We sell radio-control parts under our own brand, online only, and need a standard-size digital servo with metal gears for cars, boats and large models.
Most returns of such servos are burnt motors, broken gears and leads pulled out during unpacking or fitting.

1. Volume is 150,000 a year. Works cost is at most 9 US dollars, for a selling price near 25.
2. It fits existing bays. The body passes an opening of 40.5 × 20.5 mm that has a passage for the lead at one short end. Four 4 mm screws sit on 48 × 10 mm. The output axis is on the centreline, 14 mm (±0.3) inboard of the screws at the lead end.
3. It reaches at most 29 mm below the mounting face and, without its shaft, 14 mm above it.
4. It takes existing horns: 25-tooth spline, 5.9 mm over the tips, sockets 4 mm deep, M3 centre screw.
5. Stall torque is 1.37 N·m at 7.4 V and 1.18 N·m at 6 V. Speed is 333°/s and 300°/s.
6. It holds 1.8 kg on a 25 mm horn continuously.
7. It withstands a stall on any horn from 10 to 25 mm.
8. Travel is ±90° at 0.1° per microsecond about a 1.5 ms pulse. Free play at the horn is at most 1°.
9. Supply is 6.0 to 7.4 V, 8.4 V at most, through a 300 mm three-core lead with a three-way receiver plug at 2.54 mm pitch.
10. A linkage jammed for one minute must not burn it out. Forcing the horn past its travel must not break it.
11. The lead withstands a 20 N pull.
12. Mass is at most 65 g with the lead.
13. It works dry, from -20 to +60 °C.
14. The top has room for a brand label of at least 8 × 14 mm.

**Design reasoning**

**What a stall does inside a 20 mm case**

Stall sizes nearly everything. On a 10 mm horn, 1.37 N·m is 137 N at the spline; on a 25 mm horn it is 55 N. The continuous load is 1.8 × 9.81 × 0.025 = 0.44 N·m, a third of stall. The bay fixes the body at about 40 × 20 mm, so gears, motor, sensor and board must stack inside walls of 1.2 mm.

**Choices that set the layout**

| Choice | Alternative | Why it loses |
|---|---|---|
| Brushed iron-core motor, 17 × 18 mm | Brushless motor | Needs a three-phase bridge and rotor sensing, which add cost against the 9-dollar limit |
| Four gear stages | Three stages | With 2.9:1 in the last, two stages share 99:1. A 9-tooth pinion of module 0.3 then needs a 27 mm wheel |
| Three compound gears on two axes | An axis for each | The next axis would lie at x = 18.1 mm, and the end wall is at 18.8 |
| Three ball bearings on the output | Plain bushes | 276 N × 0.15 × 3 mm = 0.12 N·m of friction, 9% of stall |
| Moulded case | Milled aluminium | Five minutes of milling each is 12,500 machine hours a year |
| Sensor driven through a coupling | Output carried on the sensor's shaft | The horn's side load would reach the sensor |

The gears lie above a deck at mid-height. Below it, the motor stands at one end and the sensor at the other, under the output, with the board beneath the sensor.

**From 20,000 rpm to the horn**

The stages are 9:49, 11:47, 11:47 and 11:32, together 289:1. The first three are module 0.3, all on 8.7 mm centres, so the first and third gears share the centre pin. The second gear turns above the motor on the motor's own axis. It is hat-shaped and covers a tower on the deck, inside which the motor pinion runs.

| At the output | 7.4 V | 6 V |
|---|---|---|
| Free speed, before losses | 20,000 / 289 = 69 rpm, 415°/s | 337°/s |
| Motor stall torque, with 0.12 Ω in lead and bridge | 8.06 mN·m, at the controller's 3.0 A | 7.21 mN·m |
| Stall torque at 65% gear efficiency | 1.51 N·m | 1.36 N·m |
| Efficiency needed for the rating | 59% | 57% |

The speed at 6 V is the hard rating, and it sets the winding. A ninth more turns would give 18,000 rpm and 303°/s before losses, only 1% over the rating, and the drag of four greased stages takes more than that.

**The last mesh and its pin**

The output teeth carry 1.37 / 0.00804 = 171 N, or 189 N along the line of action. Module 0.5 and 25° flanks give thick roots. All the backlash of this mesh comes off the steel pinion, so the brass wheel keeps its full tooth. Root stress in the brass is estimated at 230 MPa at stall, still to be tested.

The last mesh alone bends the 1.99 mm centre pin to 189 × 5.45 × 4.9 / 10.35 / 0.774 = 630 MPa, which suits hardened bearing steel. A 1.5 mm pin would see about 1,470 MPa. Knurled brass bushes spread the pin's load into the plastic.

**The output shaft**

One brass piece carries wheel, journal and spline. It needs turning, hobbing, spline rolling, tapping and reaming. Brass cuts quickly and needs no hardening, which serves the cost limit; faster wear is the price. At the 5.2 mm neck, bored for M3, torsion is 1,370 / 24.6 = 56 MPa, and bending on a 10 mm horn is about the same.

The three bearings are 6 × 10 × 2.5 mm. Two sit one on the other in the roof boss, with their middle 11.05 mm above that of the lower one. A single upper bearing, on a shaft 1.4 mm shorter, would carry 280 N on a 10 mm horn and is rated 218 N static; a wider one would not pass the stop pin's shoulders. The lower one sits inside the output gear, on a hollow post through which the sensor's shaft rises. All outer rings are pressed in on the bench and all inner rings slide on, so no press force passes through the balls.

**Stops, jams and pulled leads**

The controller's range ends at ±90°. At ±100° a 2.5 mm steel pin in the output gear meets gussets in the top case, with 1.37 / 0.00525 = 261 N at stall.

A stalled motor at 3.0 A turns 3.0² × 2.11 Ω = 19 W into heat. The controller is to limit current to 3.0 A, which the lead's connector is rated for, and drop it to 0.9 A after 3 s of stall, which leaves 1.7 W. Holding 0.44 N·m needs about 0.87 A at 65% gear efficiency, so the servo should just carry its continuous load.

A soft strain relief is trapped in a notch across the lower seam, with a flange on each side of the wall. Two wires feed the motor and three the sensor, which have a loop of slack for soldering. No wire crosses a moving joint.

**Pieces and how they are made**

| Piece | Material | Process and what it asks |
|---|---|---|
| Top case, middle case, bottom cover | PA6-GF30 | Injection moulded; 0.5° draft on the outer walls, cored screw holes |
| Output gear | Brass C360 | Turned, hobbed, spline rolled; needs a run-out neck |
| Motor pinion, first and second wheels | Brass C360 | Turned, hobbed |
| Third wheel, three pinions | 16MnCr5 | Turned, hobbed, case-hardened, ground; the pinions' 2 mm bores are reamed before hardening |
| Two gear pins | 100Cr6 | Headed, hardened, ground |
| Three pin bushes | Brass C360 | Turned, knurled |
| Coupling | PA6 | Injection moulded |
| Strain relief | TPE | Injection moulded, with a slide for the ribbon's slot |
| Label | PET | Die-cut |
| Control board | FR4 | Etched, placed, reflowed |
| Motor, potentiometer, bearings, stop pin, screws, lead | – | Bought |

**Built upright, turned over once**

Bushes, the three bearings' outer rings, pinions, stop pin and coupling are pressed on the bench. With the middle case upright, the first gear slides in sideways under the tower, and the pins, second gear, output and third gear follow from above, greased. The top case shuts them in.

The two case parts are then turned over together. The sensor goes in at mid travel, then the glued motor, the board with its soldered wires, the relief and the cover. Four 2 × 28 mm screws clamp all three mouldings. Removing them opens the board side for service, with the gear side held shut by hand; the glued motor is not meant to be replaced.

**Check against the brief**

| Need | Verdict |
|---|---|
| 1 Volume | Not shown: moulding, hobbing and bought parts suit it, but mould cavities and machine hours for 150,000 a year have to be worked out |
| 1 Cost | Not costed; brushed motor, moulded case and brass output gear serve it. Pieces, bought parts and assembly have to be summed against the 9 dollars before release |
| 2 Bay | Met: 40.2 × 20.2 mm at the widest; 4.3 mm holes on 48 × 10; axis 13.9 mm from the screws |
| 3 Height | Met as drawn: 26 mm below, 13.9 mm above; the top case's drawing must hold the latter to +0.1 mm |
| 4 Horns | Met: 25 teeth, 5.9 mm over the tips, M3 thread; 4.1 mm of spline stands clear of the boss |
| 5 Torque | To be tested; depends on gear efficiency |
| 5 Speed | To be tested: before losses 415°/s at 7.4 V and 337°/s at 6 V, where the drag of the four greased stages may take 11% |
| 6 Continuous load | To be tested for temperature, and because the 0.9 A limit leaves only about 3% to spare |
| 7 Stall on any horn | Missed on the shortest, at the lower bearing: when the horn pulls against the push of the teeth, it carries (137 × 7.3 + 189 × 8.2) / 11.05 = 231 N, rated 218 N static. At the rated torque it is within rating from 12 mm up. Before release it needs a stronger bearing. One of 12 mm outside and 3 mm wide would leave 0.2 mm of brass under the stop pin's hole, so hub and pin have to be laid out anew. The two upper bearings carry at most (137 × 18.35 + 189 × 2.85) / 11.05 = 276 N, or 138 N each if they share it evenly. How they share the load at the highest stall torque that the controller allows is to be tested, as are teeth and case |
| 8 Travel | Mechanically met, ±100° free; pulse response to be tested |
| 8 Free play | To be tested: 0.6° from nominal tooth backlash, and a 0.06 mm error in the last centre distance adds 0.4°. That uses up the 1° before any play of pin and bearings, so the moulded seats need a closer position than the present 0.12 mm zone |
| 9 Supply and lead | Lead and plug met: 300 mm, three cores, three sockets at 2.54 mm; operation up to 8.4 V to be tested |
| 10 Jam, forced horn | To be tested; the jam limit rests on control software still to be written |
| 11 Lead pull | To be tested |
| 12 Mass | Not settled: about 61 g is an estimate, as the model has neither the board's components nor the grease; a complete servo has to be weighed |
| 13 Temperature | To be tested; dry use allows unsealed seams and shaft |
| 14 Label | Met: 9.5 × 16.2 mm clear of the pad |

The model does not yet have the stronger lower bearing or the closer position of the moulded seats.

Three trade-offs remain. Repeated stalls will wear the brass output teeth. With broken gears among the main returns, this stays open: their life is to be tested, and if it falls short the output gear must be steel. The second upper bearing needs a longer shaft and a taller boss, which leaves only 0.1 mm of the 14 mm allowed above the mounting face. There is no brake, so the horn is held only by gear friction once power is off.

design.py (build123d, millimetres) builds the pieces and their assembly, and ends with product, the parts list, where each made piece names the folder of its shop programs. Its other words: bodies: what moves as one, the first standing still; joins: how the copies of a body hold; joints: a tree, each at 0 in the pose drawn; stops: copies that meet at the end of a range; couples: gears, screws, belts and cables; cables: drawn only; order: each copy with the way it comes from, and how far; show: about six seconds of the product at work; yearly: how many are made in a year; spec: the ratings, loads, sizes and flows of such a product; drives: what moves each axis; tools: tool points with their payload; tolerances: datums, sizes and fits that matter, by piece. Part 1 of 2:

FILE: design.py
"""Standard-size digital servo with metal gears: 7.4 V, 1.37 N m, 0.18 s per 60 degrees."""
import math
from typing import NamedTuple

from build123d import *

ON_BASE = (Align.CENTER, Align.CENTER, Align.MIN)
HANGING = (Align.CENTER, Align.CENTER, Align.MAX)
UPSIDE_DOWN = (180, 0, 0)

# Case
CASE_L, CASE_W, CASE_R = 40, 20, 1.3
LOWER_L, LOWER_W = 40.2, 20.2  # at the lower seam, where the draft starts
DRAFT = 0.5
WALL, RIB, CORNER_ROUND, FLOOR_ROUND = 1.2, 1, 0.5, 0.3
SLIP, RUNNING, LEAD_IN, EDGE_BREAK = 0.1, 0.02, 0.3, 0.1  # play a side of moulded and of running parts; chamfers
PRESS, SHAFT_PRESS, LIGHT_PRESS, KNURL_PRESS, NYLON_PRESS, BEARING_PRESS = 0.03, 0.02, 0.01, 0.04, 0.1, 0.005  # interference on the diameter
CRUSH_RIB_R = 0.4
LOWER_SEAM, UPPER_SEAM, ROOF = 3.9, 22.8, 36.4
ROOF_ROUND, BLEND, PAD_ROUND, SEAM_CHAMFER, BASE_CHAMFER = 0.6, 0.3, 0.2, 0.15, 1.1
SLOPE_X, SLOPE_END_Z = 4.5, 33.2  # the shoulders fall from the roof to the motor end
HUMP_X, HUMP_TOP, HUMP_FOOT = 7.2, (9.9, 8.9), (12.4, 9.8)  # half axes at the roof and at the shoulders' end
PAD_FROM, PAD_TO, PAD_W, PAD_H = 7.9, 12.1, 4.8, 0.3
BOSS_FOOT_D, BOSS_CONE_D, BOSS_TOP_D, BOSS_TOP, BOSS_STEP = 13.4, 12.6, 11.8, 39.9, 0.2
SHAFT_HOLE_D = 6.2
LABEL_FROM, LABEL_TO, LABEL_W, LABEL_R, LABEL_T, LABEL_GAP = -1.8, 8.2, 16.4, 1, 0.2, 0.1

# Mounting tabs: standard servo bay, holes on 48 x 10
TAB_SPAN, TAB_W, TAB_R, TAB_Z, TAB_T = 53.5, 19.2, 1.5, 26, 2.5
MOUNT_PITCH, MOUNT_D, MOUNT_SLOT = (48, 10), 4.3, 2.5
TAB_RIB_SPAN, TAB_RIB_W, TAB_RIB_H = 49.4, 1.7, 1.2

# Case screws and locating lips
SCREW_X, SCREW_Y = 17.5, 7.5
SCREW_D, SCREW_L, SCREW_PITCH, SCREW_HEAD_D, SCREW_HEAD_H = 2, 28, 0.6, 3.4, 1.1
SCREW_HEAD_ROUND, RECESS, RECESS_DEPTH, RECESS_TAPER = 0.6, (2, 0.5), 0.8, 8
SCREW_CLEAR_D, SCREW_PILOT_D, PILOT_COVER = 2.2, 1.7, 1.6
NOTCH_R, NOTCH_H = 1.9, 1.2  # the base is cut back round each screw head
NOTCH_ROOF = 0.9
COLUMN_R, SCREW_BOSS_R = 2.2, 2
LIP_T, LIP_H, LIP_FROM, LIP_TO, END_LIP_W, LIP_PLAY = 0.9, 1, 9, 15, 10, 0.05
LUG_X, LUG_ROUND = 14.65, 0.45


class Gear(NamedTuple):
    module: float
    teeth: int
    shift: float
    tip_d: float
    width: float
    thinning: float  # off the teeth; that of two gears together is the backlash of their mesh
    pressure_angle: float = 20

    @property
    def pitch_r(self):
        return self.module * self.teeth / 2

    @property
    def shifted_r(self):
        return self.pitch_r + self.module * self.shift

    @property
    def root_r(self):
        return self.shifted_r - 1.25 * self.module


# Gear train: four spur stages, 289:1 in all
MOTOR_PINION, WHEEL_1 = Gear(0.3, 9, 0.5, 3.5, 2, 0.02), Gear(0.3, 49, -0.5, 15, 1, 0.04)
PINION_1, WHEEL_2 = Gear(0.3, 11, 0.4, 4.1, 2, 0.02), Gear(0.3, 47, -0.4, 14.45, 1.5, 0.03)
PINION_2, WHEEL_3 = Gear(0.3, 11, 0.4, 4.1, 2.55, 0.02), Gear(0.3, 47, -0.4, 14.45, 2, 0.02)
# The last mesh bears 171 N at stall: 25 degree flanks, and all of the backlash off the steel pinion, keep the brass roots thick
PINION_3, OUTPUT_WHEEL = Gear(0.5, 11, 0.2, 6.66, 5, 0.06, 25), Gear(0.5, 32, -0.1, 16.8, 4.7, 0, 25)
OUTPUT_X = -10.1
CENTRE_X = OUTPUT_X + OUTPUT_WHEEL.shifted_r + PINION_3.shifted_r
SECOND_X = CENTRE_X + WHEEL_3.shifted_r + PINION_2.shifted_r
MOTOR_X = CENTRE_X + WHEEL_1.shifted_r + MOTOR_PINION.shifted_r
GEAR_1_Z, GEAR_2_Z, MOTOR_PINION_Z = 23.1, 24.4, 22.7  # undersides
END_PLAY, OUTPUT_PLAY, FACE_GAP = 0.2, 0.15, 0.05  # of what two case parts shut in; of the output; between thrust faces
GEAR_3_Z = OUTPUT_WHEEL_Z = GEAR_1_Z + WHEEL_1.width + PINION_1.width + FACE_GAP
WHEEL_BORE_1, WHEEL_BORE_2, WHEEL_BORE_3 = 2.7, 2.7, 4.3
HAT_D, HAT_BORE, HAT_H, HAT_ROOF = 10, 8, 6.3, 2  # gear 2 covers the tower
SPIGOT_1, SPIGOT_2, SPIGOT_3 = WHEEL_1.width, 2.1, 2.1
PINION_2_Z = GEAR_2_Z + HAT_H - SPIGOT_2

# Gear pins and their bushes; at stall the centre pin loads its upper bush with 150 N
PIN_D, PIN_SEAT_D = 1.99, 2
# The wheel, pressed on its spigot, closes a pinion's bore to its running play
GEAR_BORE = 2.02
SMALL_LEAD_IN = 0.15  # in the bores of the module 0.3 pinions, whose walls take no more
BUSH_D, BUSH_L, BUSH_PROUD, BUSH_BOSS_D = 5, 2, 0.1, 7
DECK_BUSH_Z = GEAR_1_Z - FACE_GAP - BUSH_L
TOP_BUSH_Z = GEAR_3_Z + PINION_3.width + SPIGOT_3 + END_PLAY - FACE_GAP
CENTRE_PIN_L, SECOND_PIN_L = 14.2, 9
SEAT_POSITION = 0.12  # tolerance zone of the moulded seats that set the gears' centres

# Output shaft: 25T servo spline (V serration, 5.9 over the tips) with an M3 horn screw, on three MR106 ball bearings
SPLINE_TEETH, SPLINE_D, SPLINE_ROOT_D, SPLINE_LAND = 25, 5.9, 5.4, 0.1
SPLINE_TIP, SPLINE_L, SPLINE_CHAMFER = 44, 4.1, 0.4
NECK_D = 5.2  # run-out of the spline
HORN_THREAD, HORN_PITCH, HORN_MOUTH_D, HORN_THREAD_L = 3, 0.5, 3.2, 5  # depth
HORN_DRILL_D, HORN_DRILL_L = 2.5, 7
BEARING_BORE, BEARING_D, BEARING_W, INNER_RING_D, OUTER_RING_BORE = 6, 10, 2.5, 7.2, 8.8
LOWER_BEARING_Z, UPPER_BEARING_Z = 24.4, 34.2
SHOULDER_D, BEARING_RELIEF, HUB_D, WHEEL_CLEAR = 6.7, 0.2, 12, 0.35
SHOULDER_TOP = UPPER_BEARING_Z - OUTPUT_PLAY
UPPER_BEARINGS_TOP = UPPER_BEARING_Z + 2 * BEARING_W  # two, one on the other, share the horn's side load
# All outer rings are pressed in on the bench and all inner rings slide on, so that no press force passes through the balls
GEAR_SEAT_D, CASE_SEAT_D = BEARING_D - BEARING_PRESS, BEARING_D - KNURL_PRESS
JOURNAL_D, POST_D = BEARING_BORE - RUNNING / 2, BEARING_BORE - RUNNING
TRAVEL, OVERTRAVEL = 90, 10  # the controller's range to each side, and the free way from there to the hard stop
STOP_ANGLE = TRAVEL + OVERTRAVEL
STOP_PIN_D, STOP_PIN_L, STOP_PIN_R, STOP_PIN_DEPTH, STOP_PIN_CHAMFER = 2.5, 6, 5.25, 3, 0.25  # ISO 2338
STOP_HOLE_D, STOP_HOLE_DEPTH = STOP_PIN_D - LIGHT_PRESS, STOP_PIN_DEPTH - STOP_PIN_CHAMFER  # the pin seats where the reamer ends
STOP_PILOT_D, STOP_PILOT_DEPTH = 2.4, STOP_HOLE_DEPTH + 0.5  # a flat floor keeps the hole clear of the bearing seat
STOP_FROM, STOP_TO, STOP_Y, STOP_Z, STOP_CLEAR = 1.6, 6.8, 4, 31.2, 0.45
STOP_CORE_AT, STOP_CORE_D = (4.4, 7.3), 2.4
COUPLING_D, COUPLING_H, POCKET_TOP = 5, 2.8, 30.3
PEG_R, PEG_HOLE_D, PEG_H, PEG_HOLE_DEPTH = 1.55, 1.3, 1.2, 1.5  # the coupling's peg clocks it to the stop pin
GRIP_RIB_R, GRIP_RIB_PITCH, SLOT_MOUTH, SLOT_MOUTH_H = 0.3, 1.6, (2.3, 3.7), 0.8

# Deck, with the post for the lower bearing and the tower over the motor pinion
DECK_UNDER, ROOF_UNDER = 21.4, 35.1
POST_BORE, POST_TOP, COLLAR_D, COLLAR_CUT = 4.2, 26.8, 7.2, 2
TOWER_D, TOWER_BORE, TOWER_CUT, TOWER_UNDER, TOWER_TOP, TOWER_BOSS_D = 7.2, 5.02, 0.9, 25.1, 26.3, 4.4

# Motor, in a pocket at the far end
MOTOR_D, MOTOR_L, MOTOR_FACE = 17, 18, 20.2
MOTOR_NOSE_D, MOTOR_NOSE_H, MOTOR_TAIL_H, MOTOR_SHAFT_D, MOTOR_SHAFT_L = 5, 1.5, 0.8, 1.5, 4.5
MOTOR_ROUND, MOTOR_VENT_R, MOTOR_VENT_D, MOTOR_VENT_DEPTH = 0.6, 5.5, 1.6, 1.5
MOTOR_TAG_X, MOTOR_TAG_Y, MOTOR_TAG, MOTOR_TAG_H = -5.5, 3.2, (0.3, 1.5), 0.8
ARMATURE_D, ARMATURE_L, ARMATURE_TOP, COMMUTATOR_D, COMMUTATOR_L = 12, 10, -2.5, 3.5, 3
ARMATURE_CORE_R, ARMATURE_SLOT, AIR_GAP = 3.5, 1.5, 0.2
POCKET_D, POCKET_OPEN, MOTOR_SEAT_D, MOTOR_PAD_BORE = 17.6, 5, 8, 6
MOTOR_PLAY = 0.3  # under the motor's end cap and tail, so that the bottom cover shuts on its seam
MOTOR_RIB_L, MOTOR_PEG_IN = 14, 1.2  # four crush ribs grip the can, and a peg in one of its vents takes the torque

# Potentiometer, under the output
POT_SIDE, POT_H, POT_BUSH_D, POT_BUSH_H, POT_SHAFT_D, POT_BLADE_T = 10, 5.5, 4, 3, 3, 1.4
POT_ROUND, POT_BLADE_Z, POT_BLADE_H, POT_FENCE_H, POT_BOSS_D = 0.8, 5.9, 2.6, 2.8, 4
POT_TAG_X, POT_TAG_PITCH, POT_TAG, POT_TAG_H = -4, 2, (0.3, 1), 1.6
POT_GAP, POT_RIB_PITCH = 0.2, 6.4  # two crush ribs on each side of the fence grip the housing
POT_EAR_R, POT_EAR_ANGLE, POT_EAR_T = 8.4, 30, 1  # the screw clamps the housing's ear on its boss, so it fits one way only
POT_SCREW_L, POT_SCREW_HEAD_D = 5, 4
POT_SCREW_AT = (OUTPUT_X + POT_EAR_R * math.cos(math.radians(POT_EAR_ANGLE)), POT_EAR_R * math.sin(math.radians(POT_EAR_ANGLE)))
POT_BOSS_H = POT_H - POT_EAR_T

# Control board, shut in between ribs of the middle case and posts of the bottom cover
BOARD_FROM, BOARD_TO, BOARD_W, BOARD_T, BOARD_Z, BOARD_R = -18.5, -0.75, 17.2, 0.8, 7.2, 0.5
BOARD_NOTCH_R, BOARD_RIB_X, BOARD_RIB_Y = 2.5, (-13, -3), 7.6
LEAD_PAD_X, LEAD_PAD_PITCH, POT_PAD_X, MOTOR_PAD_X = -14, 2.2, -17.1, -2
LEAD_HOLE_D, POT_HOLE_D = 0.9, 0.6
LEAD_PADS = [(LEAD_PAD_X, k * LEAD_PAD_PITCH) for k in (1, 0, -1)]  # ground, supply, signal
POT_PADS = [(POT_PAD_X, k * POT_TAG_PITCH) for k in (1, 0, -1)]  # ground, wiper, 3.3 V
MOTOR_PADS = [(MOTOR_PAD_X, k * MOTOR_TAG_Y) for k in (1, -1)]

# Lead, strain relief and plug: JR-type servo plug, three sockets at 2.54
LEAD_Z, CORE_D = 3.3, 1.3
MOTOR_WIRE_D, MOTOR_WIRE_BEND, SENSOR_WIRE_D, SENSOR_WIRE_BEND = 1, 3.5, 0.7, 2.3
RELIEF_FLANGE, RELIEF_FLANGE_T, RELIEF_NOSE_L, RELIEF_R = (7.6, 3.8), 1, 3.9, 0.4
RELIEF_ROOT, RELIEF_TIP = (6.8, 3.2), (5.4, 2.6)
RELIEF_NECK, RELIEF_NOTCH, RELIEF_BORE = (6, 2.8), (5.7, 2.5), 1.2  # the notch squeezes the neck onto the ribbon
PLUG_L, PLUG_W, PLUG_T, PLUG_PITCH, PLUG_KEY = 14, 8, 2.7, 2.54, 0.6
PLUG_COLLAR_L, PLUG_COLLAR_W, PLUG_COLLAR_T = 5, 8.6, 3.3
PLUG_WINDOW, PLUG_WINDOW_X, PLUG_SLIT, PLUG_FRONT, SOCKET_MOUTH = (2.6, 1.4), -4.3, 0.25, 1, 1
PLUG_Z = PLUG_COLLAR_T / 2
SOCKET_L, SOCKET_SIDE = 10, 1.6
LEAD_STRAIGHT_TO, COIL_X, COIL_R, COIL_PITCH, COIL_TURNS = -78, -108, 7.5, 4.4, 3.5  # the rest of the 300 mm lead lies coiled
PLUG_X, PLUG_Y = -79, -6

SCREW_PLACES = [(sx * SCREW_X, sy * SCREW_Y) for sx in (-1, 1) for sy in (-1, 1)]
END_WALL_X = -LOWER_L / 2


def level(z):
    return Plane.XY.offset(z)


def lean(height):
    """How far a drafted wall leans over this height."""
    return height * math.tan(math.radians(DRAFT))


def polar(r, angle):
    return r * math.cos(angle), r * math.sin(angle)


def shoulder_z(x):
    """Height of the roof, and of the shoulders where they slope."""
    return ROOF - (ROOF - SLOPE_END_Z) * max(x - SLOPE_X, 0) / (CASE_L / 2 - SLOPE_X)


def corner_blocks(radius):
    """Four blocks that fill the case's corners, rounded about the screws."""
    with BuildSketch() as blocks:
        with GridLocations(2 * (SCREW_X + CASE_W / 2 - radius), 2 * (SCREW_Y + CASE_W / 2 - radius), 2, 2):
            RectangleRounded(CASE_W, CASE_W, radius)
    return blocks.sketch


def partition():
    """The curved wall of the motor pocket, which turns out square to the side walls."""
    with BuildSketch() as wall:
        with Locations((MOTOR_X, 0)):
            Circle(POCKET_D / 2 + RIB)
        with Locations((MOTOR_X - POCKET_OPEN, 0)):
            Rectangle(RIB, LOWER_W, align=(Align.MAX, Align.CENTER))
            Rectangle(CASE_L, CASE_L, align=(Align.MIN, Align.CENTER), mode=Mode.SUBTRACT)
        with Locations((MOTOR_X, 0)):
            Circle(POCKET_D / 2, mode=Mode.SUBTRACT)
    return wall.sketch


def room(length, width, corner_r, mouth_z, floor_z, draft, wall=None):
    """The inside of a case part, between its walls and its four screw columns, with rounded corners."""
    with BuildPart() as space:
        with BuildSketch(level(mouth_z)) as plan:
            Rectangle(length - 2 * WALL, width - 2 * WALL)
            add(corner_blocks(corner_r), mode=Mode.SUBTRACT)
            if wall:
                add(wall, mode=Mode.SUBTRACT)
            fillet([v for v in plan.vertices() if abs(v.X) > length / 2 - WALL - 1e-4 or abs(v.Y) > width / 2 - WALL - 1e-4], CORNER_ROUND)
        extrude(amount=floor_z - mouth_z, taper=draft)
        fillet(space.edges().filter_by_position(Axis.Z, floor_z - 1e-4, floor_z + 1e-4), FLOOR_ROUND)
    return space.part


def bore(diameter, depth):
    """A blind seat from z = 0 upward, with a lead-in at its mouth."""
    with BuildPart() as seat:
        Cylinder(diameter / 2, depth, align=ON_BASE)
        Cone(diameter / 2 + LEAD_IN, diameter / 2, LEAD_IN, align=ON_BASE)
    return seat.part


def crush_rib(length, back):
    """It hangs from z = 0 with its round nose toward -x and its back in the wall; the ramp at its end leads the part in."""
    with BuildPart() as rib:
        Cylinder(CRUSH_RIB_R, length, align=HANGING)
        Box(back, 2 * CRUSH_RIB_R, length, align=(Align.MIN, Align.CENTER, Align.MAX))
        with BuildSketch(Plane.XZ):
            Polygon((0, -length), (-CRUSH_RIB_R, -length + 2 * CRUSH_RIB_R), (-CRUSH_RIB_R, -length), align=None)
        extrude(amount=CRUSH_RIB_R, both=True, mode=Mode.SUBTRACT)
    return rib.part


def shoulder_wedge(drop):
    """All that lies above the sloping shoulders, lowered by drop."""
    with BuildPart() as wedge:
        with BuildSketch(Plane.XZ):
            Polygon((SLOPE_X, ROOF - drop), (CASE_L, shoulder_z(CASE_L) - drop), (CASE_L, BOSS_TOP), (SLOPE_X, BOSS_TOP), align=None)
        extrude(amount=CASE_W, both=True)
    return wedge.part


def hump(inset, drop):
    """The round-ended hump over gear 2; inset and lowered, the room under it."""
    with BuildPart() as body:
        for z, (a, b) in ((SLOPE_END_Z, HUMP_FOOT), (ROOF, HUMP_TOP)):
            with BuildSketch(level(z - drop)):
                with Locations((HUMP_X, 0)):
                    Ellipse(a - inset, b - inset, rotation=180)
        loft(ruled=True)
        fillet(body.edges().group_by(Axis.Z)[-1], BLEND)
    return body.part


def gear_outline(gear):
    """Involute teeth with round roots, the first of them on +x."""
    alpha = math.radians(gear.pressure_angle)
    base_r, tip_r = gear.pitch_r * math.cos(alpha), gear.tip_d / 2
    thickness = gear.module * (math.pi / 2 + 2 * gear.shift * math.tan(alpha)) - gear.thinning
    start_r = max(base_r, gear.root_r + 0.4 * gear.module)

    def flank(r, side, turn):
        roll = math.acos(min(base_r / r, 1))
        half = thickness / (2 * gear.pitch_r) + math.tan(alpha) - alpha - math.tan(roll) + roll
        return polar(r, turn + side * half)

    radii = [start_r + (tip_r - start_r) * part for part in (0, 0.1, 0.3, 0.6, 1)]
    step = 2 * math.pi / gear.teeth
    with BuildSketch() as outline:
        with BuildLine():
            for tooth in range(gear.teeth):
                turn = tooth * step
                for side in (-1, 1):
                    Spline([flank(r, side, turn) for r in radii])
                RadiusArc(flank(tip_r, -1, turn), flank(tip_r, 1, turn), -tip_r)
                ThreePointArc(flank(start_r, 1, turn), polar(gear.root_r, turn + step / 2), flank(start_r, -1, turn + step))
        make_face()
    return outline.sketch


def spline_outline():
    """Straight V teeth with a narrow land at tip and root, the first gap on +x."""
    step, half_land = 2 * math.pi / SPLINE_TEETH, SPLINE_LAND / SPLINE_D
    tooth = ((SPLINE_ROOT_D, half_land), (SPLINE_D, step / 2 - half_land), (SPLINE_D, step / 2 + half_land), (SPLINE_ROOT_D, step - half_land))
    with BuildSketch() as outline:
        Polygon(*[polar(d / 2, k * step + turn) for k in range(SPLINE_TEETH) for d, turn in tooth], align=None)
    return outline.sketch


def rims(part, diameter, *heights):
    """The round edges of this diameter at these heights."""
    return [e for e in part.edges().filter_by(GeomType.CIRCLE)
            if abs(e.radius - diameter / 2) < 1e-4 and any(abs(e.arc_center.Z - z) < 1e-4 for z in heights)]


def flats(part, z):
    """The level faces at this height."""
    return part.faces().filter_by(Plane.XY).filter_by_position(Axis.Z, z - 1e-4, z + 1e-4)


def label_outline(gap):
    with BuildSketch() as outline:
        with Locations(((LABEL_FROM + LABEL_TO) / 2, 0)):
            RectangleRounded(LABEL_TO - LABEL_FROM - 2 * gap, LABEL_W - 2 * gap, LABEL_R - gap)
        with Locations((PAD_FROM - gap, 0)):
            Rectangle(PAD_W, PAD_W + 2 * gap, align=(Align.MIN, Align.CENTER), mode=Mode.SUBTRACT)
    return outline.sketch


def make_top_case():
    with BuildPart() as case:
        # Body with its sloping shoulders and the hump
        with BuildSketch(level(UPPER_SEAM)):
            RectangleRounded(CASE_L, CASE_W, CASE_R)
        extrude(amount=ROOF - UPPER_SEAM, taper=DRAFT)
        add(shoulder_wedge(0), mode=Mode.SUBTRACT)
        roof_edges = [e for e in case.edges() if e.bounding_box().min.Z > TAB_Z]
        fillet([e for e in roof_edges if abs(e.center().X - SLOPE_X) > 1e-4], ROOF_ROUND)
        add(hump(0, 0))
        # Shaft boss, pad and label recess
        with Locations((OUTPUT_X, 0, ROOF)):
            Cone(BOSS_FOOT_D / 2, BOSS_CONE_D / 2, BOSS_TOP - BOSS_STEP - ROOF, align=ON_BASE)
            fillet(rims(case, BOSS_CONE_D, BOSS_TOP - BOSS_STEP), BLEND)
            Cylinder(BOSS_TOP_D / 2, BOSS_TOP - ROOF, align=ON_BASE)
        with BuildSketch(level(ROOF)):
            with Locations((PAD_FROM, 0)):
                SlotOverall(2 * (PAD_TO - PAD_FROM), PAD_W)
                Rectangle(CASE_W, CASE_W, align=(Align.MAX, Align.CENTER), mode=Mode.SUBTRACT)
        extrude(amount=PAD_H)
        fillet(flats(case, ROOF + PAD_H).edges(), PAD_ROUND)
        with BuildSketch(level(ROOF)):
            add(label_outline(0))
        extrude(amount=-LABEL_T, mode=Mode.SUBTRACT)
        # Tabs with slotted holes, and their ribs
        with BuildSketch(level(TAB_Z)):
            RectangleRounded(TAB_SPAN, TAB_W, TAB_R)
            with GridLocations(*MOUNT_PITCH, 2, 2):
                Circle(MOUNT_D / 2, mode=Mode.SUBTRACT)
            with GridLocations(TAB_SPAN, MOUNT_PITCH[1], 2, 2):
                Rectangle(MOUNT_D, MOUNT_SLOT, mode=Mode.SUBTRACT)
        extrude(amount=TAB_T, taper=DRAFT)
        with BuildSketch(level(TAB_Z + TAB_T)):
            SlotOverall(TAB_RIB_SPAN, TAB_RIB_W)
        extrude(amount=TAB_RIB_H, taper=2 * DRAFT)
        # Room for the gears
        with BuildPart(mode=Mode.SUBTRACT):
            add(room(CASE_L, CASE_W, SCREW_BOSS_R, UPPER_SEAM, ROOF_UNDER, DRAFT))
            with BuildPart(mode=Mode.SUBTRACT):
                add(shoulder_wedge(ROOF - ROOF_UNDER))
                add(hump(WALL / 2, WALL), mode=Mode.SUBTRACT)
        # Two screw bosses are cut back for the output wheel
        with BuildSketch(level(UPPER_SEAM)):
            with Locations((OUTPUT_X, 0)):
                Circle(OUTPUT_WHEEL.tip_d / 2 + WHEEL_CLEAR)
                Rectangle(OUTPUT_WHEEL.tip_d, OUTPUT_WHEEL.tip_d, mode=Mode.INTERSECT)
        extrude(amount=OUTPUT_WHEEL_Z + OUTPUT_WHEEL.width + WHEEL_CLEAR - UPPER_SEAM, taper=DRAFT, mode=Mode.SUBTRACT)
        # Seat of the two upper MR106 bearings, relieved over their inner rings
        with Locations((OUTPUT_X, 0, UPPER_BEARING_Z)):
            Cylinder(BEARING_D / 2 + WALL, ROOF_UNDER - UPPER_BEARING_Z, align=ON_BASE)
            add(bore(CASE_SEAT_D, UPPER_BEARINGS_TOP - UPPER_BEARING_Z), mode=Mode.SUBTRACT)
            Cylinder(OUTER_RING_BORE / 2, UPPER_BEARINGS_TOP + BEARING_RELIEF - UPPER_BEARING_Z, align=ON_BASE, mode=Mode.SUBTRACT)
            Cylinder(SHAFT_HOLE_D / 2, BOSS_TOP - UPPER_BEARING_Z, align=ON_BASE, mode=Mode.SUBTRACT)
        # Shoulders for the stop pin: cored gussets on roof and side wall, clear of the bearing and of gear 3
        with BuildSketch(level(ROOF_UNDER)):
            with Locations((OUTPUT_X + STOP_FROM, STOP_Y)):
                Rectangle(STOP_TO - STOP_FROM, (CASE_W - WALL) / 2 - STOP_Y, align=Align.MIN)
            pin_x, pin_y = polar(STOP_PIN_R, math.radians(180 - STOP_ANGLE))
            for x, y, d in ((OUTPUT_X + pin_x, pin_y, STOP_PIN_D), (OUTPUT_X, 0, BEARING_D + 2 * SLIP), (CENTRE_X, 0, WHEEL_3.tip_d + 2 * STOP_CLEAR),
                            (OUTPUT_X + STOP_CORE_AT[0], STOP_CORE_AT[1], STOP_CORE_D)):
                with Locations((x, y)):
                    Circle(d / 2, mode=Mode.SUBTRACT)
            mirror(about=Plane.XZ)
        extrude(amount=STOP_Z - ROOF_UNDER, taper=DRAFT)
        # Seats of the two pin bushes
        with Locations((CENTRE_X, 0, TOP_BUSH_Z + BUSH_PROUD), (SECOND_X, 0, TOP_BUSH_Z + BUSH_PROUD)):
            Cylinder(BUSH_BOSS_D / 2, BUSH_L, align=ON_BASE)
            add(bore(BUSH_D, BUSH_L - BUSH_PROUD), mode=Mode.SUBTRACT)
        # Pilot holes for the case screws, cored up to the roof
        for x, y in SCREW_PLACES:
            depth = shoulder_z(x) - PILOT_COVER - UPPER_SEAM
            with Locations((x, y, UPPER_SEAM)):
                Cone(SCREW_PILOT_D / 2, SCREW_PILOT_D / 2 - lean(depth), depth, align=ON_BASE, mode=Mode.SUBTRACT)
                Cone(SCREW_CLEAR_D / 2, SCREW_CLEAR_D / 2 - LEAD_IN, LEAD_IN, align=ON_BASE, mode=Mode.SUBTRACT)
    return case.part


def make_middle_case():
    height = UPPER_SEAM - LOWER_SEAM
    with BuildPart() as case:
        with BuildSketch(level(LOWER_SEAM)):
            RectangleRounded(LOWER_L, LOWER_W, CASE_R)
        extrude(amount=height, taper=DRAFT)
        chamfer(case.edges().group_by(Axis.Z)[-1], SEAM_CHAMFER)
        # Two rooms, parted by the wall of the motor pocket
        add(room(LOWER_L, LOWER_W, COLUMN_R, LOWER_SEAM, DECK_UNDER, DRAFT, partition()), mode=Mode.SUBTRACT)
        # Ribs over the board
        with BuildSketch(level(DECK_UNDER)):
            with Locations(*[(x, BOARD_RIB_Y) for x in BOARD_RIB_X]):
                Rectangle(WALL, (CASE_W - WALL) / 2 - BOARD_RIB_Y, align=(Align.CENTER, Align.MIN))
            mirror(about=Plane.XZ)
        extrude(amount=BOARD_Z + BOARD_T - DECK_UNDER, taper=DRAFT)
        # Fence round the potentiometer, with its crush ribs and the boss of its screw
        pocket = POT_SIDE + 2 * POT_GAP
        with BuildSketch(level(DECK_UNDER)):
            with Locations((OUTPUT_X, 0)):
                RectangleRounded(pocket + 2 * RIB, pocket + 2 * RIB, RIB)
        extrude(amount=-POT_FENCE_H, taper=DRAFT)
        with Locations((OUTPUT_X, 0, DECK_UNDER)):
            Box(pocket, pocket, POT_FENCE_H, align=HANGING, mode=Mode.SUBTRACT)
        chamfer(flats(case, DECK_UNDER - POT_FENCE_H)[0].inner_wires()[0].edges(), LEAD_IN)
        with Locations((OUTPUT_X, 0, DECK_UNDER)):
            with PolarLocations((POT_SIDE - NYLON_PRESS) / 2 + CRUSH_RIB_R, 4):
                with GridLocations(0, POT_RIB_PITCH, 1, 2):
                    add(crush_rib(POT_FENCE_H - LEAD_IN, RIB / 2))
        with Locations((*POT_SCREW_AT, DECK_UNDER - POT_BOSS_H)):
            Cone(POT_BOSS_D / 2, POT_BOSS_D / 2 + lean(POT_BOSS_H), POT_BOSS_H, align=ON_BASE)
            Cone(SCREW_PILOT_D / 2, SCREW_PILOT_D / 2 - lean(POT_BOSS_H), POT_BOSS_H, align=ON_BASE, mode=Mode.SUBTRACT)
            Cone(SCREW_CLEAR_D / 2, SCREW_CLEAR_D / 2 - LEAD_IN, LEAD_IN, align=ON_BASE, mode=Mode.SUBTRACT)
        # Crush ribs round the motor, and the peg in its vent
        with Locations((MOTOR_X, 0, DECK_UNDER)):
            with PolarLocations((MOTOR_D - NYLON_PRESS) / 2 + CRUSH_RIB_R, 4):
                add(crush_rib(MOTOR_RIB_L, 2 * CRUSH_RIB_R))
        with Locations((MOTOR_X, MOTOR_VENT_R, DECK_UNDER)):
            Cylinder((MOTOR_VENT_D - SLIP) / 2, DECK_UNDER - MOTOR_FACE + MOTOR_PEG_IN, align=HANGING)
        chamfer(rims(case, MOTOR_VENT_D - SLIP, MOTOR_FACE - MOTOR_PEG_IN), LEAD_IN)
        # Seats that the motor's face bears on
        with BuildSketch(level(DECK_UNDER)):
            with Locations((MOTOR_X, 0)):
                Circle(MOTOR_SEAT_D / 2)
            with Locations((CENTRE_X, 0)):
                Circle(BUSH_BOSS_D / 2)
        extrude(amount=MOTOR_FACE - DECK_UNDER)
        with Locations(Location((CENTRE_X, 0, UPPER_SEAM), UPSIDE_DOWN)):
            add(bore(BUSH_D, UPPER_SEAM - DECK_BUSH_Z), mode=Mode.SUBTRACT)
        # Post for the lower MR106 bearing; its collar is cut back for gear 1
        with BuildSketch(level(UPPER_SEAM)):
            with Locations((OUTPUT_X, 0)):
                Circle(COLLAR_D / 2)
            with Locations((OUTPUT_X + COLLAR_CUT, 0)):
                Rectangle(COLLAR_D, COLLAR_D, align=(Align.MIN, Align.CENTER), mode=Mode.SUBTRACT)
        extrude(amount=LOWER_BEARING_Z - UPPER_SEAM)
        with Locations((OUTPUT_X, 0, POST_TOP)):
            Cylinder(POST_D / 2, POST_TOP - UPPER_SEAM, align=HANGING)
        chamfer(rims(case, POST_D, POST_TOP), LEAD_IN)
        with Locations((OUTPUT_X, 0, DECK_UNDER)):
            Cone(POST_BORE / 2, POST_BORE / 2 - lean(POST_TOP - DECK_UNDER), POST_TOP - DECK_UNDER, align=ON_BASE, mode=Mode.SUBTRACT)
        # Tower over the motor pinion, open toward gear 1, with the second pin's socket on top
        with BuildSketch(level(UPPER_SEAM)):
            with Locations((MOTOR_X, 0)):
                Circle(TOWER_D / 2)
            with Locations((MOTOR_X - TOWER_CUT, 0)):
                Rectangle(TOWER_D, TOWER_D, align=(Align.MAX, Align.CENTER), mode=Mode.SUBTRACT)
        extrude(amount=TOWER_TOP - UPPER_SEAM, taper=DRAFT)
        boss_h = PINION_2_Z - END_PLAY / 2 - TOWER_UNDER
        with Locations((SECOND_X, 0, TOWER_UNDER)):
            Cone(TOWER_BOSS_D / 2, TOWER_BOSS_D / 2 - lean(boss_h), boss_h, align=ON_BASE)
        with Locations((MOTOR_X, 0, MOTOR_FACE)):
            add(bore(TOWER_BORE, TOWER_UNDER - MOTOR_FACE), mode=Mode.SUBTRACT)
        with Locations(Location((SECOND_X, 0, TOWER_UNDER + boss_h), UPSIDE_DOWN)):
            add(bore(PIN_SEAT_D, TOWER_UNDER + boss_h - TOWER_TOP), mode=Mode.SUBTRACT)
        # Lips that locate the top case
        with BuildSketch(level(UPPER_SEAM)):
            with GridLocations(LIP_FROM + LIP_TO, CASE_W - 2 * (WALL + LIP_PLAY) - LIP_T, 2, 2):
                Rectangle(LIP_TO - LIP_FROM, LIP_T)
            with GridLocations(CASE_L - 2 * (WALL + LIP_PLAY) - LIP_T, 0, 2, 1):
                Rectangle(LIP_T, END_LIP_W)
        extrude(amount=LIP_H, taper=2 * DRAFT)
        chamfer(flats(case, UPPER_SEAM + LIP_H).edges(), LEAD_IN)
        # Screw holes, and the upper part of the strain relief's notch
        with Locations(*[(x, y, LOWER_SEAM) for x, y in SCREW_PLACES]):
            Cone(SCREW_CLEAR_D / 2 + lean(height), SCREW_CLEAR_D / 2, height, align=ON_BASE, mode=Mode.SUBTRACT)
        with Locations((END_WALL_X, 0, LEAD_Z)):
            Box(3 * WALL, *RELIEF_NOTCH, mode=Mode.SUBTRACT)
    return case.part


def side_ribs(spans, outer_y):
    """Round-cornered ribs along both side walls; each reaches half a wall beyond the two ends of its span in x."""
    with BuildSketch() as ribs:
        for start, end in spans:
            with Locations(((start + end) / 2, BOARD_RIB_Y)):
                RectangleRounded(end - start + WALL, outer_y - BOARD_RIB_Y, LUG_ROUND, align=(Align.CENTER, Align.MIN))
        mirror(about=Plane.XZ)
    return ribs.sketch


def make_bottom_cover():
    with BuildPart() as cover:
        with BuildSketch(level(LOWER_SEAM)):
            RectangleRounded(LOWER_L, LOWER_W, CASE_R)
        extrude(amount=-LOWER_SEAM, taper=DRAFT)
        chamfer(cover.edges().group_by(Axis.Z)[0], BASE_CHAMFER)
        chamfer(cover.edges().group_by(Axis.Z)[-1], EDGE_BREAK)
        # Corners cut back for the screw heads
        with BuildSketch():
            add(corner_blocks(NOTCH_R))
        extrude(amount=NOTCH_H, mode=Mode.SUBTRACT)
        # Tray, stepped over the screw heads
        add(room(LOWER_L, LOWER_W, COLUMN_R, LOWER_SEAM, NOTCH_H + NOTCH_ROOF, 0), mode=Mode.SUBTRACT)
        add(room(LOWER_L, LOWER_W, NOTCH_R + RIB, LOWER_SEAM, WALL, 0), mode=Mode.SUBTRACT)
        # Ring that keeps the motor from sliding out
        with BuildSketch(level(WALL)):
            with Locations((MOTOR_X, 0)):
                Circle(MOTOR_PAD_BORE / 2 + RIB)
                Circle(MOTOR_PAD_BORE / 2, mode=Mode.SUBTRACT)
        extrude(amount=MOTOR_FACE - MOTOR_L - MOTOR_PLAY - WALL)
        # Two steps are cut back for the motor's rim, and the floor for its tail
        with Locations((MOTOR_X, 0, MOTOR_FACE - MOTOR_L - MOTOR_PLAY)):
            Cylinder(MOTOR_D / 2 + SLIP, LOWER_SEAM, align=ON_BASE, mode=Mode.SUBTRACT)
            Cylinder(MOTOR_PAD_BORE / 2, MOTOR_TAIL_H, align=HANGING, mode=Mode.SUBTRACT)
        # Feet of the posts and lugs; those in the corners run into the screw columns
        side_y, (corner_post, inner_post) = LOWER_W / 2 - WALL, BOARD_RIB_X
        with BuildSketch(level(WALL)):
            add(side_ribs([(-SCREW_X, corner_post), (inner_post, inner_post), (LUG_X, SCREW_X)], side_y + WALL / 2))
        extrude(amount=LOWER_SEAM - WALL)
        # Posts under the board, and lugs that locate the cover in the middle case; at the lead's end, lug and post are one
        for spans, top in (([(x, x) for x in BOARD_RIB_X], BOARD_Z - END_PLAY), ([(-LUG_X, corner_post), (LUG_X, LUG_X)], LOWER_SEAM + LIP_H)):
            with BuildSketch(level(LOWER_SEAM)):
                add(side_ribs(spans, side_y - SLIP))
            extrude(amount=top - LOWER_SEAM, taper=2 * DRAFT)
        # Screw holes, and the lower part of the strain relief's notch
        with Locations(*SCREW_PLACES):
            Cylinder(SCREW_CLEAR_D / 2, LOWER_SEAM, align=ON_BASE, mode=Mode.SUBTRACT)
        with Locations((END_WALL_X, 0, LEAD_Z)):
            Box(3 * WALL, *RELIEF_NOTCH, mode=Mode.SUBTRACT)
    return cover.part


def make_label():
    with BuildPart() as label:
        with BuildSketch():
            add(label_outline(LABEL_GAP))
        extrude(amount=LABEL_T)
    return label.part


def make_strain_relief():
    """Along x; the origin is on the outside of the end wall."""
    with BuildPart() as relief:
        with BuildSketch(Plane.YZ.offset(-RELIEF_FLANGE_T), Plane.YZ.offset(WALL + SLIP)):
            RectangleRounded(*RELIEF_FLANGE, 2 * RELIEF_R)
        extrude(amount=RELIEF_FLANGE_T)
        with BuildSketch(Plane.YZ):
            Rectangle(*RELIEF_NECK)
        extrude(amount=WALL + SLIP)
        for x, size in ((-RELIEF_FLANGE_T, RELIEF_ROOT), (-RELIEF_FLANGE_T - RELIEF_NOSE_L, RELIEF_TIP)):
            with BuildSketch(Plane.YZ.offset(x)):
                RectangleRounded(*size, RELIEF_R)
        loft(ruled=True)
        with BuildSketch(Plane.YZ):
            SlotOverall(2 * CORE_D + RELIEF_BORE, RELIEF_BORE)
        extrude(amount=2 * RELIEF_NOSE_L, both=True, mode=Mode.SUBTRACT)
    return relief.part


def make_output_gear():
    """Heights as in the servo, on its own axis."""
    wheel_top = OUTPUT_WHEEL_Z + OUTPUT_WHEEL.width
    relief_top = LOWER_BEARING_Z + BEARING_W + BEARING_RELIEF
    spline_foot = SPLINE_TIP - SPLINE_L
    with BuildPart() as gear:
        # Spline, chamfered for the horn
        with BuildSketch(level(spline_foot)):
            add(spline_outline())
        extrude(amount=SPLINE_L)
        with BuildSketch(Plane.XZ):
            r = SPLINE_D / 2
            Polygon((r - SPLINE_CHAMFER, SPLINE_TIP), (r + SPLINE_CHAMFER, SPLINE_TIP - 2 * SPLINE_CHAMFER), (r + SPLINE_CHAMFER, SPLINE_TIP), align=None)
        revolve(axis=Axis.Z, mode=Mode.SUBTRACT)
        # Hub, shoulder, journal and neck
        for d, z0, z1 in ((HUB_D, LOWER_BEARING_Z, OUTPUT_WHEEL_Z), (SHOULDER_D, wheel_top, SHOULDER_TOP),
                          (JOURNAL_D, SHOULDER_TOP, UPPER_BEARINGS_TOP), (NECK_D, UPPER_BEARINGS_TOP, spline_foot)):
            with Locations((0, 0, z0)):
                Cylinder(d / 2, z1 - z0, align=ON_BASE)
        chamfer(rims(gear, JOURNAL_D, UPPER_BEARINGS_TOP), LEAD_IN)
        with BuildSketch(level(OUTPUT_WHEEL_Z)):
            add(gear_outline(OUTPUT_WHEEL))
        extrude(amount=OUTPUT_WHEEL.width)
        # Seat of the lower MR106 bearing, its relief, and the coupling's pocket with the hole for its peg
        with Locations((0, 0, LOWER_BEARING_Z)):
            add(bore(GEAR_SEAT_D, BEARING_W), mode=Mode.SUBTRACT)
            Cylinder(OUTER_RING_BORE / 2, BEARING_W + BEARING_RELIEF, align=ON_BASE, mode=Mode.SUBTRACT)
        with Locations((0, 0, relief_top)):
            add(bore(COUPLING_D, POCKET_TOP - relief_top), mode=Mode.SUBTRACT)
        with Locations((PEG_R, 0, POCKET_TOP)):
            Cylinder(PEG_HOLE_D / 2, PEG_HOLE_DEPTH, align=ON_BASE, mode=Mode.SUBTRACT)
        # M3 for the horn screw, and the stop pin's hole
        with Locations((0, 0, SPLINE_TIP)):
            CounterSinkHole(HORN_THREAD / 2, HORN_MOUTH_D / 2, HORN_THREAD_L, 90)
            Hole(HORN_DRILL_D / 2, HORN_DRILL_L)
        with Locations((-STOP_PIN_R, 0, wheel_top)):
            CounterBoreHole(STOP_PILOT_D / 2, STOP_HOLE_D / 2, STOP_HOLE_DEPTH, STOP_PILOT_DEPTH)
    return gear.part


def pinion(gear, wheel_bore, spigot_l, mouth_z, lead_in):
    """A steel pinion on z = 0, with the spigot for its wheel below, and a lead-in at the end where the pin enters."""
    with BuildPart() as part:
        with BuildSketch():
            add(gear_outline(gear))
        extrude(amount=gear.width)
        Cylinder((wheel_bore + PRESS) / 2, spigot_l, align=HANGING)
        Hole(GEAR_BORE / 2)
        chamfer(rims(part, wheel_bore + PRESS, -spigot_l), EDGE_BREAK)
        chamfer(rims(part, GEAR_BORE, mouth_z), lead_in)
    return part.part


def make_pinion_1():
    return pinion(PINION_1, WHEEL_BORE_1, SPIGOT_1, PINION_1.width, SMALL_LEAD_IN)


def make_pinion_2():
    return pinion(PINION_2, WHEEL_BORE_2, SPIGOT_2, -SPIGOT_2, SMALL_LEAD_IN)


def make_pinion_3():
    return pinion(PINION_3, WHEEL_BORE_3, SPIGOT_3, PINION_3.width, LEAD_IN)


def flat_wheel(gear, bore_d, mouth_z, lead_in=LEAD_IN):
    """With a lead-in at the bore's mouth."""
    with BuildPart() as wheel:
        with BuildSketch():
            add(gear_outline(gear))
            Circle(bore_d / 2, mode=Mode.SUBTRACT)
        extrude(amount=gear.width)
        chamfer(rims(wheel, bore_d, mouth_z), lead_in)
    return wheel.part


def make_wheel_1():
    return flat_wheel(WHEEL_1, WHEEL_BORE_1, WHEEL_1.width)


def make_wheel_2():
    with BuildPart() as wheel:
        with BuildSketch():
            add(gear_outline(WHEEL_2))
        extrude(amount=WHEEL_2.width)
        Cylinder(HAT_D / 2, HAT_H, align=ON_BASE)
        Cylinder(HAT_BORE / 2, HAT_H - HAT_ROOF, align=ON_BASE, mode=Mode.SUBTRACT)
        Cylinder(WHEEL_BORE_2 / 2, HAT_H, align=ON_BASE, mode=Mode.SUBTRACT)
        chamfer(rims(wheel, WHEEL_BORE_2, HAT_H), LEAD_IN)
    return wheel.part


def make_wheel_3():
    return flat_wheel(WHEEL_3, WHEEL_BORE_3, 0)


def make_motor_pinion():
    return flat_wheel(MOTOR_PINION, MOTOR_SHAFT_D - SHAFT_PRESS, 0, SMALL_LEAD_IN)


def gear_pin(length):
    with BuildPart() as pin:
        Cylinder(PIN_D / 2, length, align=ON_BASE)
        chamfer(pin.edges().filter_by(GeomType.CIRCLE), LEAD_IN)
    return pin.part


def make_centre_pin():
    return gear_pin(CENTRE_PIN_L)


def make_second_pin():
    return gear_pin(SECOND_PIN_L)


def make_pin_bush():
    """Knurled outside, to bite into its moulded seat. It goes in with its lower end, and takes the pin from above."""
    with BuildPart() as bush:
        Cylinder((BUSH_D + KNURL_PRESS) / 2, BUSH_L, align=ON_BASE)
        chamfer(rims(bush, BUSH_D + KNURL_PRESS, BUSH_L), EDGE_BREAK)
        chamfer(rims(bush, BUSH_D + KNURL_PRESS, 0), LEAD_IN)
        Hole(PIN_SEAT_D / 2)
        chamfer(rims(bush, PIN_SEAT_D, BUSH_L), LEAD_IN)
    return bush.part


def blade_outline(play):
    """The potentiometer's shaft between its two flats."""
    with BuildSketch() as blade:
        Circle(POT_SHAFT_D / 2 + play)
        Rectangle(POT_BLADE_T + play, 2 * POT_SHAFT_D, mode=Mode.INTERSECT)
    return blade.sketch


def make_coupling():
    """Four ribs grip the blade without play, and let it slide along and across. The peg fits the gear one way only."""
    body_d, peg_d = COUPLING_D + NYLON_PRESS, PEG_HOLE_D + NYLON_PRESS / 2
    with BuildPart() as coupling:
        with BuildSketch():
            Circle(body_d / 2)
            add(blade_outline(2 * SLIP), mode=Mode.SUBTRACT)
            with GridLocations(POT_BLADE_T - NYLON_PRESS + 2 * GRIP_RIB_R, GRIP_RIB_PITCH, 2, 2):
                Circle(GRIP_RIB_R)
        extrude(amount=COUPLING_H)
        chamfer(rims(coupling, body_d, COUPLING_H), LEAD_IN)
        with Locations((PEG_R, 0, COUPLING_H)):
            Cylinder(peg_d / 2, PEG_H, align=ON_BASE)
        chamfer(rims(coupling, peg_d, COUPLING_H + PEG_H), LEAD_IN)
        # Mouth of the slot
        with BuildSketch():
            Rectangle(*SLOT_MOUTH)
        extrude(amount=SLOT_MOUTH_H, taper=45, mode=Mode.SUBTRACT)
    return coupling.part


def board_outline():
    with BuildSketch() as outline:
        with Locations(((BOARD_FROM + BOARD_TO) / 2, 0)):
            Rectangle(BOARD_TO - BOARD_FROM, BOARD_W)
        add(corner_blocks(BOARD_NOTCH_R), mode=Mode.SUBTRACT)
        fillet([v for v in outline.vertices() if v.X < BOARD_FROM + 0.01 or abs(v.Y) > BOARD_W / 2 - 0.01], BOARD_R)
    return outline.sketch


def make_control_board():
    with BuildPart() as board:
        with BuildSketch():
            add(board_outline())
            for places, d in ((LEAD_PADS, LEAD_HOLE_D), (POT_PADS, POT_HOLE_D), (MOTOR_PADS, LEAD_HOLE_D)):
                with Locations(*places):
                    Circle(d / 2, mode=Mode.SUBTRACT)
        extrude(amount=BOARD_T)
    return board.part

# Bought parts
def make_motor():
    """The can, with its face on z = 0."""
    with BuildPart() as can:
        Cylinder(MOTOR_D / 2, MOTOR_L, align=HANGING)
        fillet(rims(can, MOTOR_D, 0), MOTOR_ROUND)
        Cylinder(MOTOR_NOSE_D / 2, MOTOR_NOSE_H, align=ON_BASE)
        chamfer(rims(can, MOTOR_NOSE_D, MOTOR_NOSE_H), LEAD_IN)
        with PolarLocations(MOTOR_VENT_R, 2, start_angle=90):
            Cylinder(MOTOR_VENT_D / 2, MOTOR_VENT_DEPTH, align=HANGING, mode=Mode.SUBTRACT)
        with Locations((0, 0, -MOTOR_L)):
            Cylinder(MOTOR_NOSE_D / 2, MOTOR_TAIL_H, align=HANGING)
            with Locations((MOTOR_TAG_X, MOTOR_TAG_Y), (MOTOR_TAG_X, -MOTOR_TAG_Y)):
                Box(*MOTOR_TAG, MOTOR_TAG_H, align=HANGING)
            Cylinder(MOTOR_SHAFT_D / 2 + RUNNING, MOTOR_L + MOTOR_NOSE_H, align=ON_BASE, mode=Mode.SUBTRACT)
        with Locations((0, 0, ARMATURE_TOP + AIR_GAP)):
            Cylinder(ARMATURE_D / 2 + AIR_GAP, ARMATURE_L + COMMUTATOR_L + 2 * AIR_GAP, align=HANGING, mode=Mode.SUBTRACT)
    return can.part


def make_motor_rotor():
    """Shaft, three-pole armature and commutator."""
    with BuildPart() as shaft:
        with Locations((0, 0, MOTOR_SHAFT_L)):
            Cylinder(MOTOR_SHAFT_D / 2, MOTOR_SHAFT_L + MOTOR_L - FACE_GAP, align=HANGING)
        chamfer(shaft.edges().filter_by(GeomType.CIRCLE), SMALL_LEAD_IN)
        with BuildSketch(level(ARMATURE_TOP)):
            Circle(ARMATURE_D / 2)
            with PolarLocations(ARMATURE_CORE_R, 3):
                Rectangle(ARMATURE_D, ARMATURE_SLOT, align=(Align.MIN, Align.CENTER), mode=Mode.SUBTRACT)
        extrude(amount=-ARMATURE_L)
        with Locations((0, 0, ARMATURE_TOP - ARMATURE_L)):
            Cylinder(COMMUTATOR_D / 2, COMMUTATOR_L, align=HANGING)
    return shaft.part


def make_potentiometer():
    """The housing, with its face on z = 0."""
    with BuildPart() as pot:
        with BuildSketch():
            RectangleRounded(POT_SIDE, POT_SIDE, POT_ROUND)
        extrude(amount=-POT_H)
        with BuildSketch(level(-POT_H)):
            with PolarLocations(POT_EAR_R, 1, start_angle=POT_EAR_ANGLE):
                Circle(POT_BOSS_D / 2)
                Rectangle(POT_EAR_R, POT_BOSS_D, align=(Align.MAX, Align.CENTER))
                Circle(SCREW_CLEAR_D / 2, mode=Mode.SUBTRACT)
        extrude(amount=POT_EAR_T)
        Cylinder(POT_BUSH_D / 2, POT_BUSH_H, align=ON_BASE)
        with Locations((POT_TAG_X, 0, -POT_H)):
            with GridLocations(0, POT_TAG_PITCH, 1, 3):
                Box(*POT_TAG, POT_TAG_H, align=HANGING)
        Cylinder(POT_SHAFT_D / 2 + RUNNING, 2 * POT_BUSH_H, mode=Mode.SUBTRACT)
    return pot.part


def make_potentiometer_shaft():
    with BuildPart() as shaft:
        with Locations((0, 0, POT_BLADE_Z)):
            Cylinder(POT_SHAFT_D / 2, POT_BLADE_Z + POT_BUSH_H - FACE_GAP, align=HANGING)
        with BuildSketch(level(POT_BLADE_Z)):
            add(blade_outline(0))
        extrude(amount=POT_BLADE_H)
        chamfer(shaft.edges().group_by(Axis.Z)[-1], LEAD_IN)
    return shaft.part


def make_inner_ring():
    with BuildPart() as ring:
        Cylinder(INNER_RING_D / 2, BEARING_W, align=ON_BASE)
        Hole(BEARING_BORE / 2)
        chamfer(rims(ring, BEARING_BORE, 0, BEARING_W), EDGE_BREAK)
    return ring.part


def make_outer_ring():
    with BuildPart() as ring:
        Cylinder(BEARING_D / 2, BEARING_W, align=ON_BASE)
        Hole(OUTER_RING_BORE / 2)
        chamfer(rims(ring, BEARING_D, 0, BEARING_W), EDGE_BREAK)
        with Locations((0, 0, BEARING_W / 2)):
            Cylinder(OUTER_RING_BORE / 2, BEARING_W - 2 * LEAD_IN)
            Cylinder(INNER_RING_D / 2 + RUNNING, BEARING_W, mode=Mode.SUBTRACT)
    return ring.part


def make_stop_pin():
    with BuildPart() as pin:
        Cylinder(STOP_PIN_D / 2, STOP_PIN_L, align=ON_BASE)
        chamfer(pin.edges().filter_by(GeomType.CIRCLE), STOP_PIN_CHAMFER)
    return pin.part


def forming_screw(length, head_d):
    """A cross-recess screw for plastics: the head on z = 0, the shank below."""
    with BuildPart() as screw:
        Cylinder(head_d / 2, SCREW_HEAD_H, align=ON_BASE)
        fillet(rims(screw, head_d, SCREW_HEAD_H), SCREW_HEAD_ROUND)
        Cylinder(SCREW_D / 2, length, align=HANGING)
        chamfer(rims(screw, SCREW_D, -length), LEAD_IN)
        with BuildSketch(level(SCREW_HEAD_H)):
            Rectangle(*RECESS)
            Rectangle(*RECESS, rotation=90)
        extrude(amount=-RECESS_DEPTH, taper=RECESS_TAPER, mode=Mode.SUBTRACT)
    return screw.part


def make_case_screw():
    return forming_screw(SCREW_L, SCREW_HEAD_D)


def make_sensor_screw():
    return forming_screw(POT_SCREW_L, POT_SCREW_HEAD_D)


def make_plug():
    """Along x, with the mouths facing +x at the origin."""
    window_l, window_w = PLUG_WINDOW
    tongue_l = PLUG_L - PLUG_COLLAR_L + PLUG_WINDOW_X
    with BuildPart() as plug:
        Box(PLUG_L, PLUG_W, PLUG_T, align=(Align.MAX, Align.CENTER, Align.CENTER))
        chamfer(plug.edges().filter_by(Axis.X).group_by(Axis.Z)[0], PLUG_KEY)
        with Locations((-PLUG_L, 0, 0)):
            Box(PLUG_COLLAR_L, PLUG_COLLAR_W, PLUG_COLLAR_T, align=(Align.MIN, Align.CENTER, Align.CENTER))
        with GridLocations(0, PLUG_PITCH, 1, 3):
            with Locations((-PLUG_L, 0, 0)):
                Box(PLUG_L - PLUG_FRONT, SOCKET_SIDE, SOCKET_SIDE, align=(Align.MIN, Align.CENTER, Align.CENTER), mode=Mode.SUBTRACT)
                Box(PLUG_L, SOCKET_MOUTH, SOCKET_MOUTH, align=(Align.MIN, Align.CENTER, Align.CENTER), mode=Mode.SUBTRACT)
            # Window over each socket, and the slits that free its latch tongue
            with Locations((PLUG_WINDOW_X, 0, PLUG_T / 2)):
                Box(window_l, window_w, PLUG_T / 2, align=HANGING, mode=Mode.SUBTRACT)
                with GridLocations(0, window_w - PLUG_SLIT, 1, 2):
                    Box(tongue_l, PLUG_SLIT, PLUG_T / 2, align=(Align.MAX, Align.CENTER, Align.MAX), mode=Mode.SUBTRACT)
        chamfer([edge for mouth in plug.faces().sort_by(Axis.X)[-1].inner_wires() for edge in mouth.edges()], LEAD_IN)
    return plug.part


def make_plug_socket():
    with BuildPart() as socket:
        with BuildSketch(Plane.YZ):
            Rectangle(SOCKET_SIDE, SOCKET_SIDE)
            Rectangle(CORE_D, CORE_D, mode=Mode.SUBTRACT)
        extrude(amount=-SOCKET_L)
    return socket.part


if __name__ == "__main__":
    bush, inner_ring, outer_ring = make_pin_bush(), make_inner_ring(), make_outer_ring()
    case_screw, plug_socket = make_case_screw(), make_plug_socket()
    assembly = Compound(children=[
        Location((0, 0, 0)) * make_middle_case(),  # Middle case-1
        Location((0, 0, 0)) * make_top_case(),  # Top case-1
        Location((0, 0, 0)) * make_bottom_cover(),  # Bottom cover-1
        Location((0, 0, ROOF - LABEL_T)) * make_label(),  # Label-1
        Location((END_WALL_X, 0, LEAD_Z)) * make_strain_relief(),  # Strain relief-1
        *[Location((x, y, NOTCH_H), UPSIDE_DOWN) * case_screw for x, y in SCREW_PLACES],  # Case screw
        Location((OUTPUT_X, 0, 0)) * make_output_gear(),  # Output gear-1
        Location((OUTPUT_X - STOP_PIN_R, 0, OUTPUT_WHEEL_Z + OUTPUT_WHEEL.width - STOP_PIN_DEPTH)) * make_stop_pin(),  # Stop pin-1
        Location((OUTPUT_X, 0, POCKET_TOP - COUPLING_H)) * make_coupling(),  # Coupling-1
        *[Location((OUTPUT_X, 0, z)) * inner_ring for z in (LOWER_BEARING_Z, UPPER_BEARING_Z, UPPER_BEARING_Z + BEARING_W)],  # Bearing inner ring
        *[Location((OUTPUT_X, 0, z)) * outer_ring for z in (LOWER_BEARING_Z, UPPER_BEARING_Z, UPPER_BEARING_Z + BEARING_W)],  # Bearing outer ring
        Location((CENTRE_X, 0, GEAR_3_Z + PINION_3.width), UPSIDE_DOWN) * make_pinion_3(),  # Third pinion-1
        Location((CENTRE_X, 0, GEAR_3_Z + PINION_3.width)) * make_wheel_3(),  # Third wheel-1
        Location((SECOND_X, 0, GEAR_2_Z + HAT_H)) * make_pinion_2(),  # Second pinion-1
        Location((SECOND_X, 0, GEAR_2_Z)) * make_wheel_2(),  # Second wheel-1
        Location((CENTRE_X, 0, GEAR_1_Z + WHEEL_1.width)) * make_pinion_1(),  # First pinion-1
        Location((CENTRE_X, 0, GEAR_1_Z)) * make_wheel_1(),  # First wheel-1
        Location((CENTRE_X, 0, DECK_BUSH_Z)) * make_centre_pin(),  # Centre pin-1
        Location((SECOND_X, 0, TOWER_TOP)) * make_second_pin(),  # Second pin-1
        Location((CENTRE_X, 0, DECK_BUSH_Z)) * bush,  # Pin bush-1
        Location((CENTRE_X, 0, TOP_BUSH_Z + BUSH_L), UPSIDE_DOWN) * bush,  # Pin bush-2
        Location((SECOND_X, 0, TOP_BUSH_Z + BUSH_L), UPSIDE_DOWN) * bush,  # Pin bush-3
        Location((MOTOR_X, 0, MOTOR_FACE)) * make_motor(),  # Motor-1
        Location((MOTOR_X, 0, MOTOR_FACE)) * make_motor_rotor(),  # Motor rotor-1
        Location((MOTOR_X, 0, MOTOR_PINION_Z)) * make_motor_pinion(),  # Motor pinion-1
        Location((OUTPUT_X, 0, DECK_UNDER)) * make_potentiometer(),  # Potentiometer-1
        Location((OUTPUT_X, 0, DECK_UNDER)) * make_potentiometer_shaft(),  # Potentiometer shaft-1
        Location((*POT_SCREW_AT, DECK_UNDER - POT_H), UPSIDE_DOWN) * make_sensor_screw(),  # Sensor screw-1
        Location((0, 0, BOARD_Z)) * make_control_board(),  # Control board-1
        Location((PLUG_X, PLUG_Y, PLUG_Z)) * make_plug(),  # Plug-1
        *[Location((PLUG_X - PLUG_FRONT, PLUG_Y + k * PLUG_PITCH, PLUG_Z)) * plug_socket for k in (-1, 0, 1)],  # Plug socket
    ])
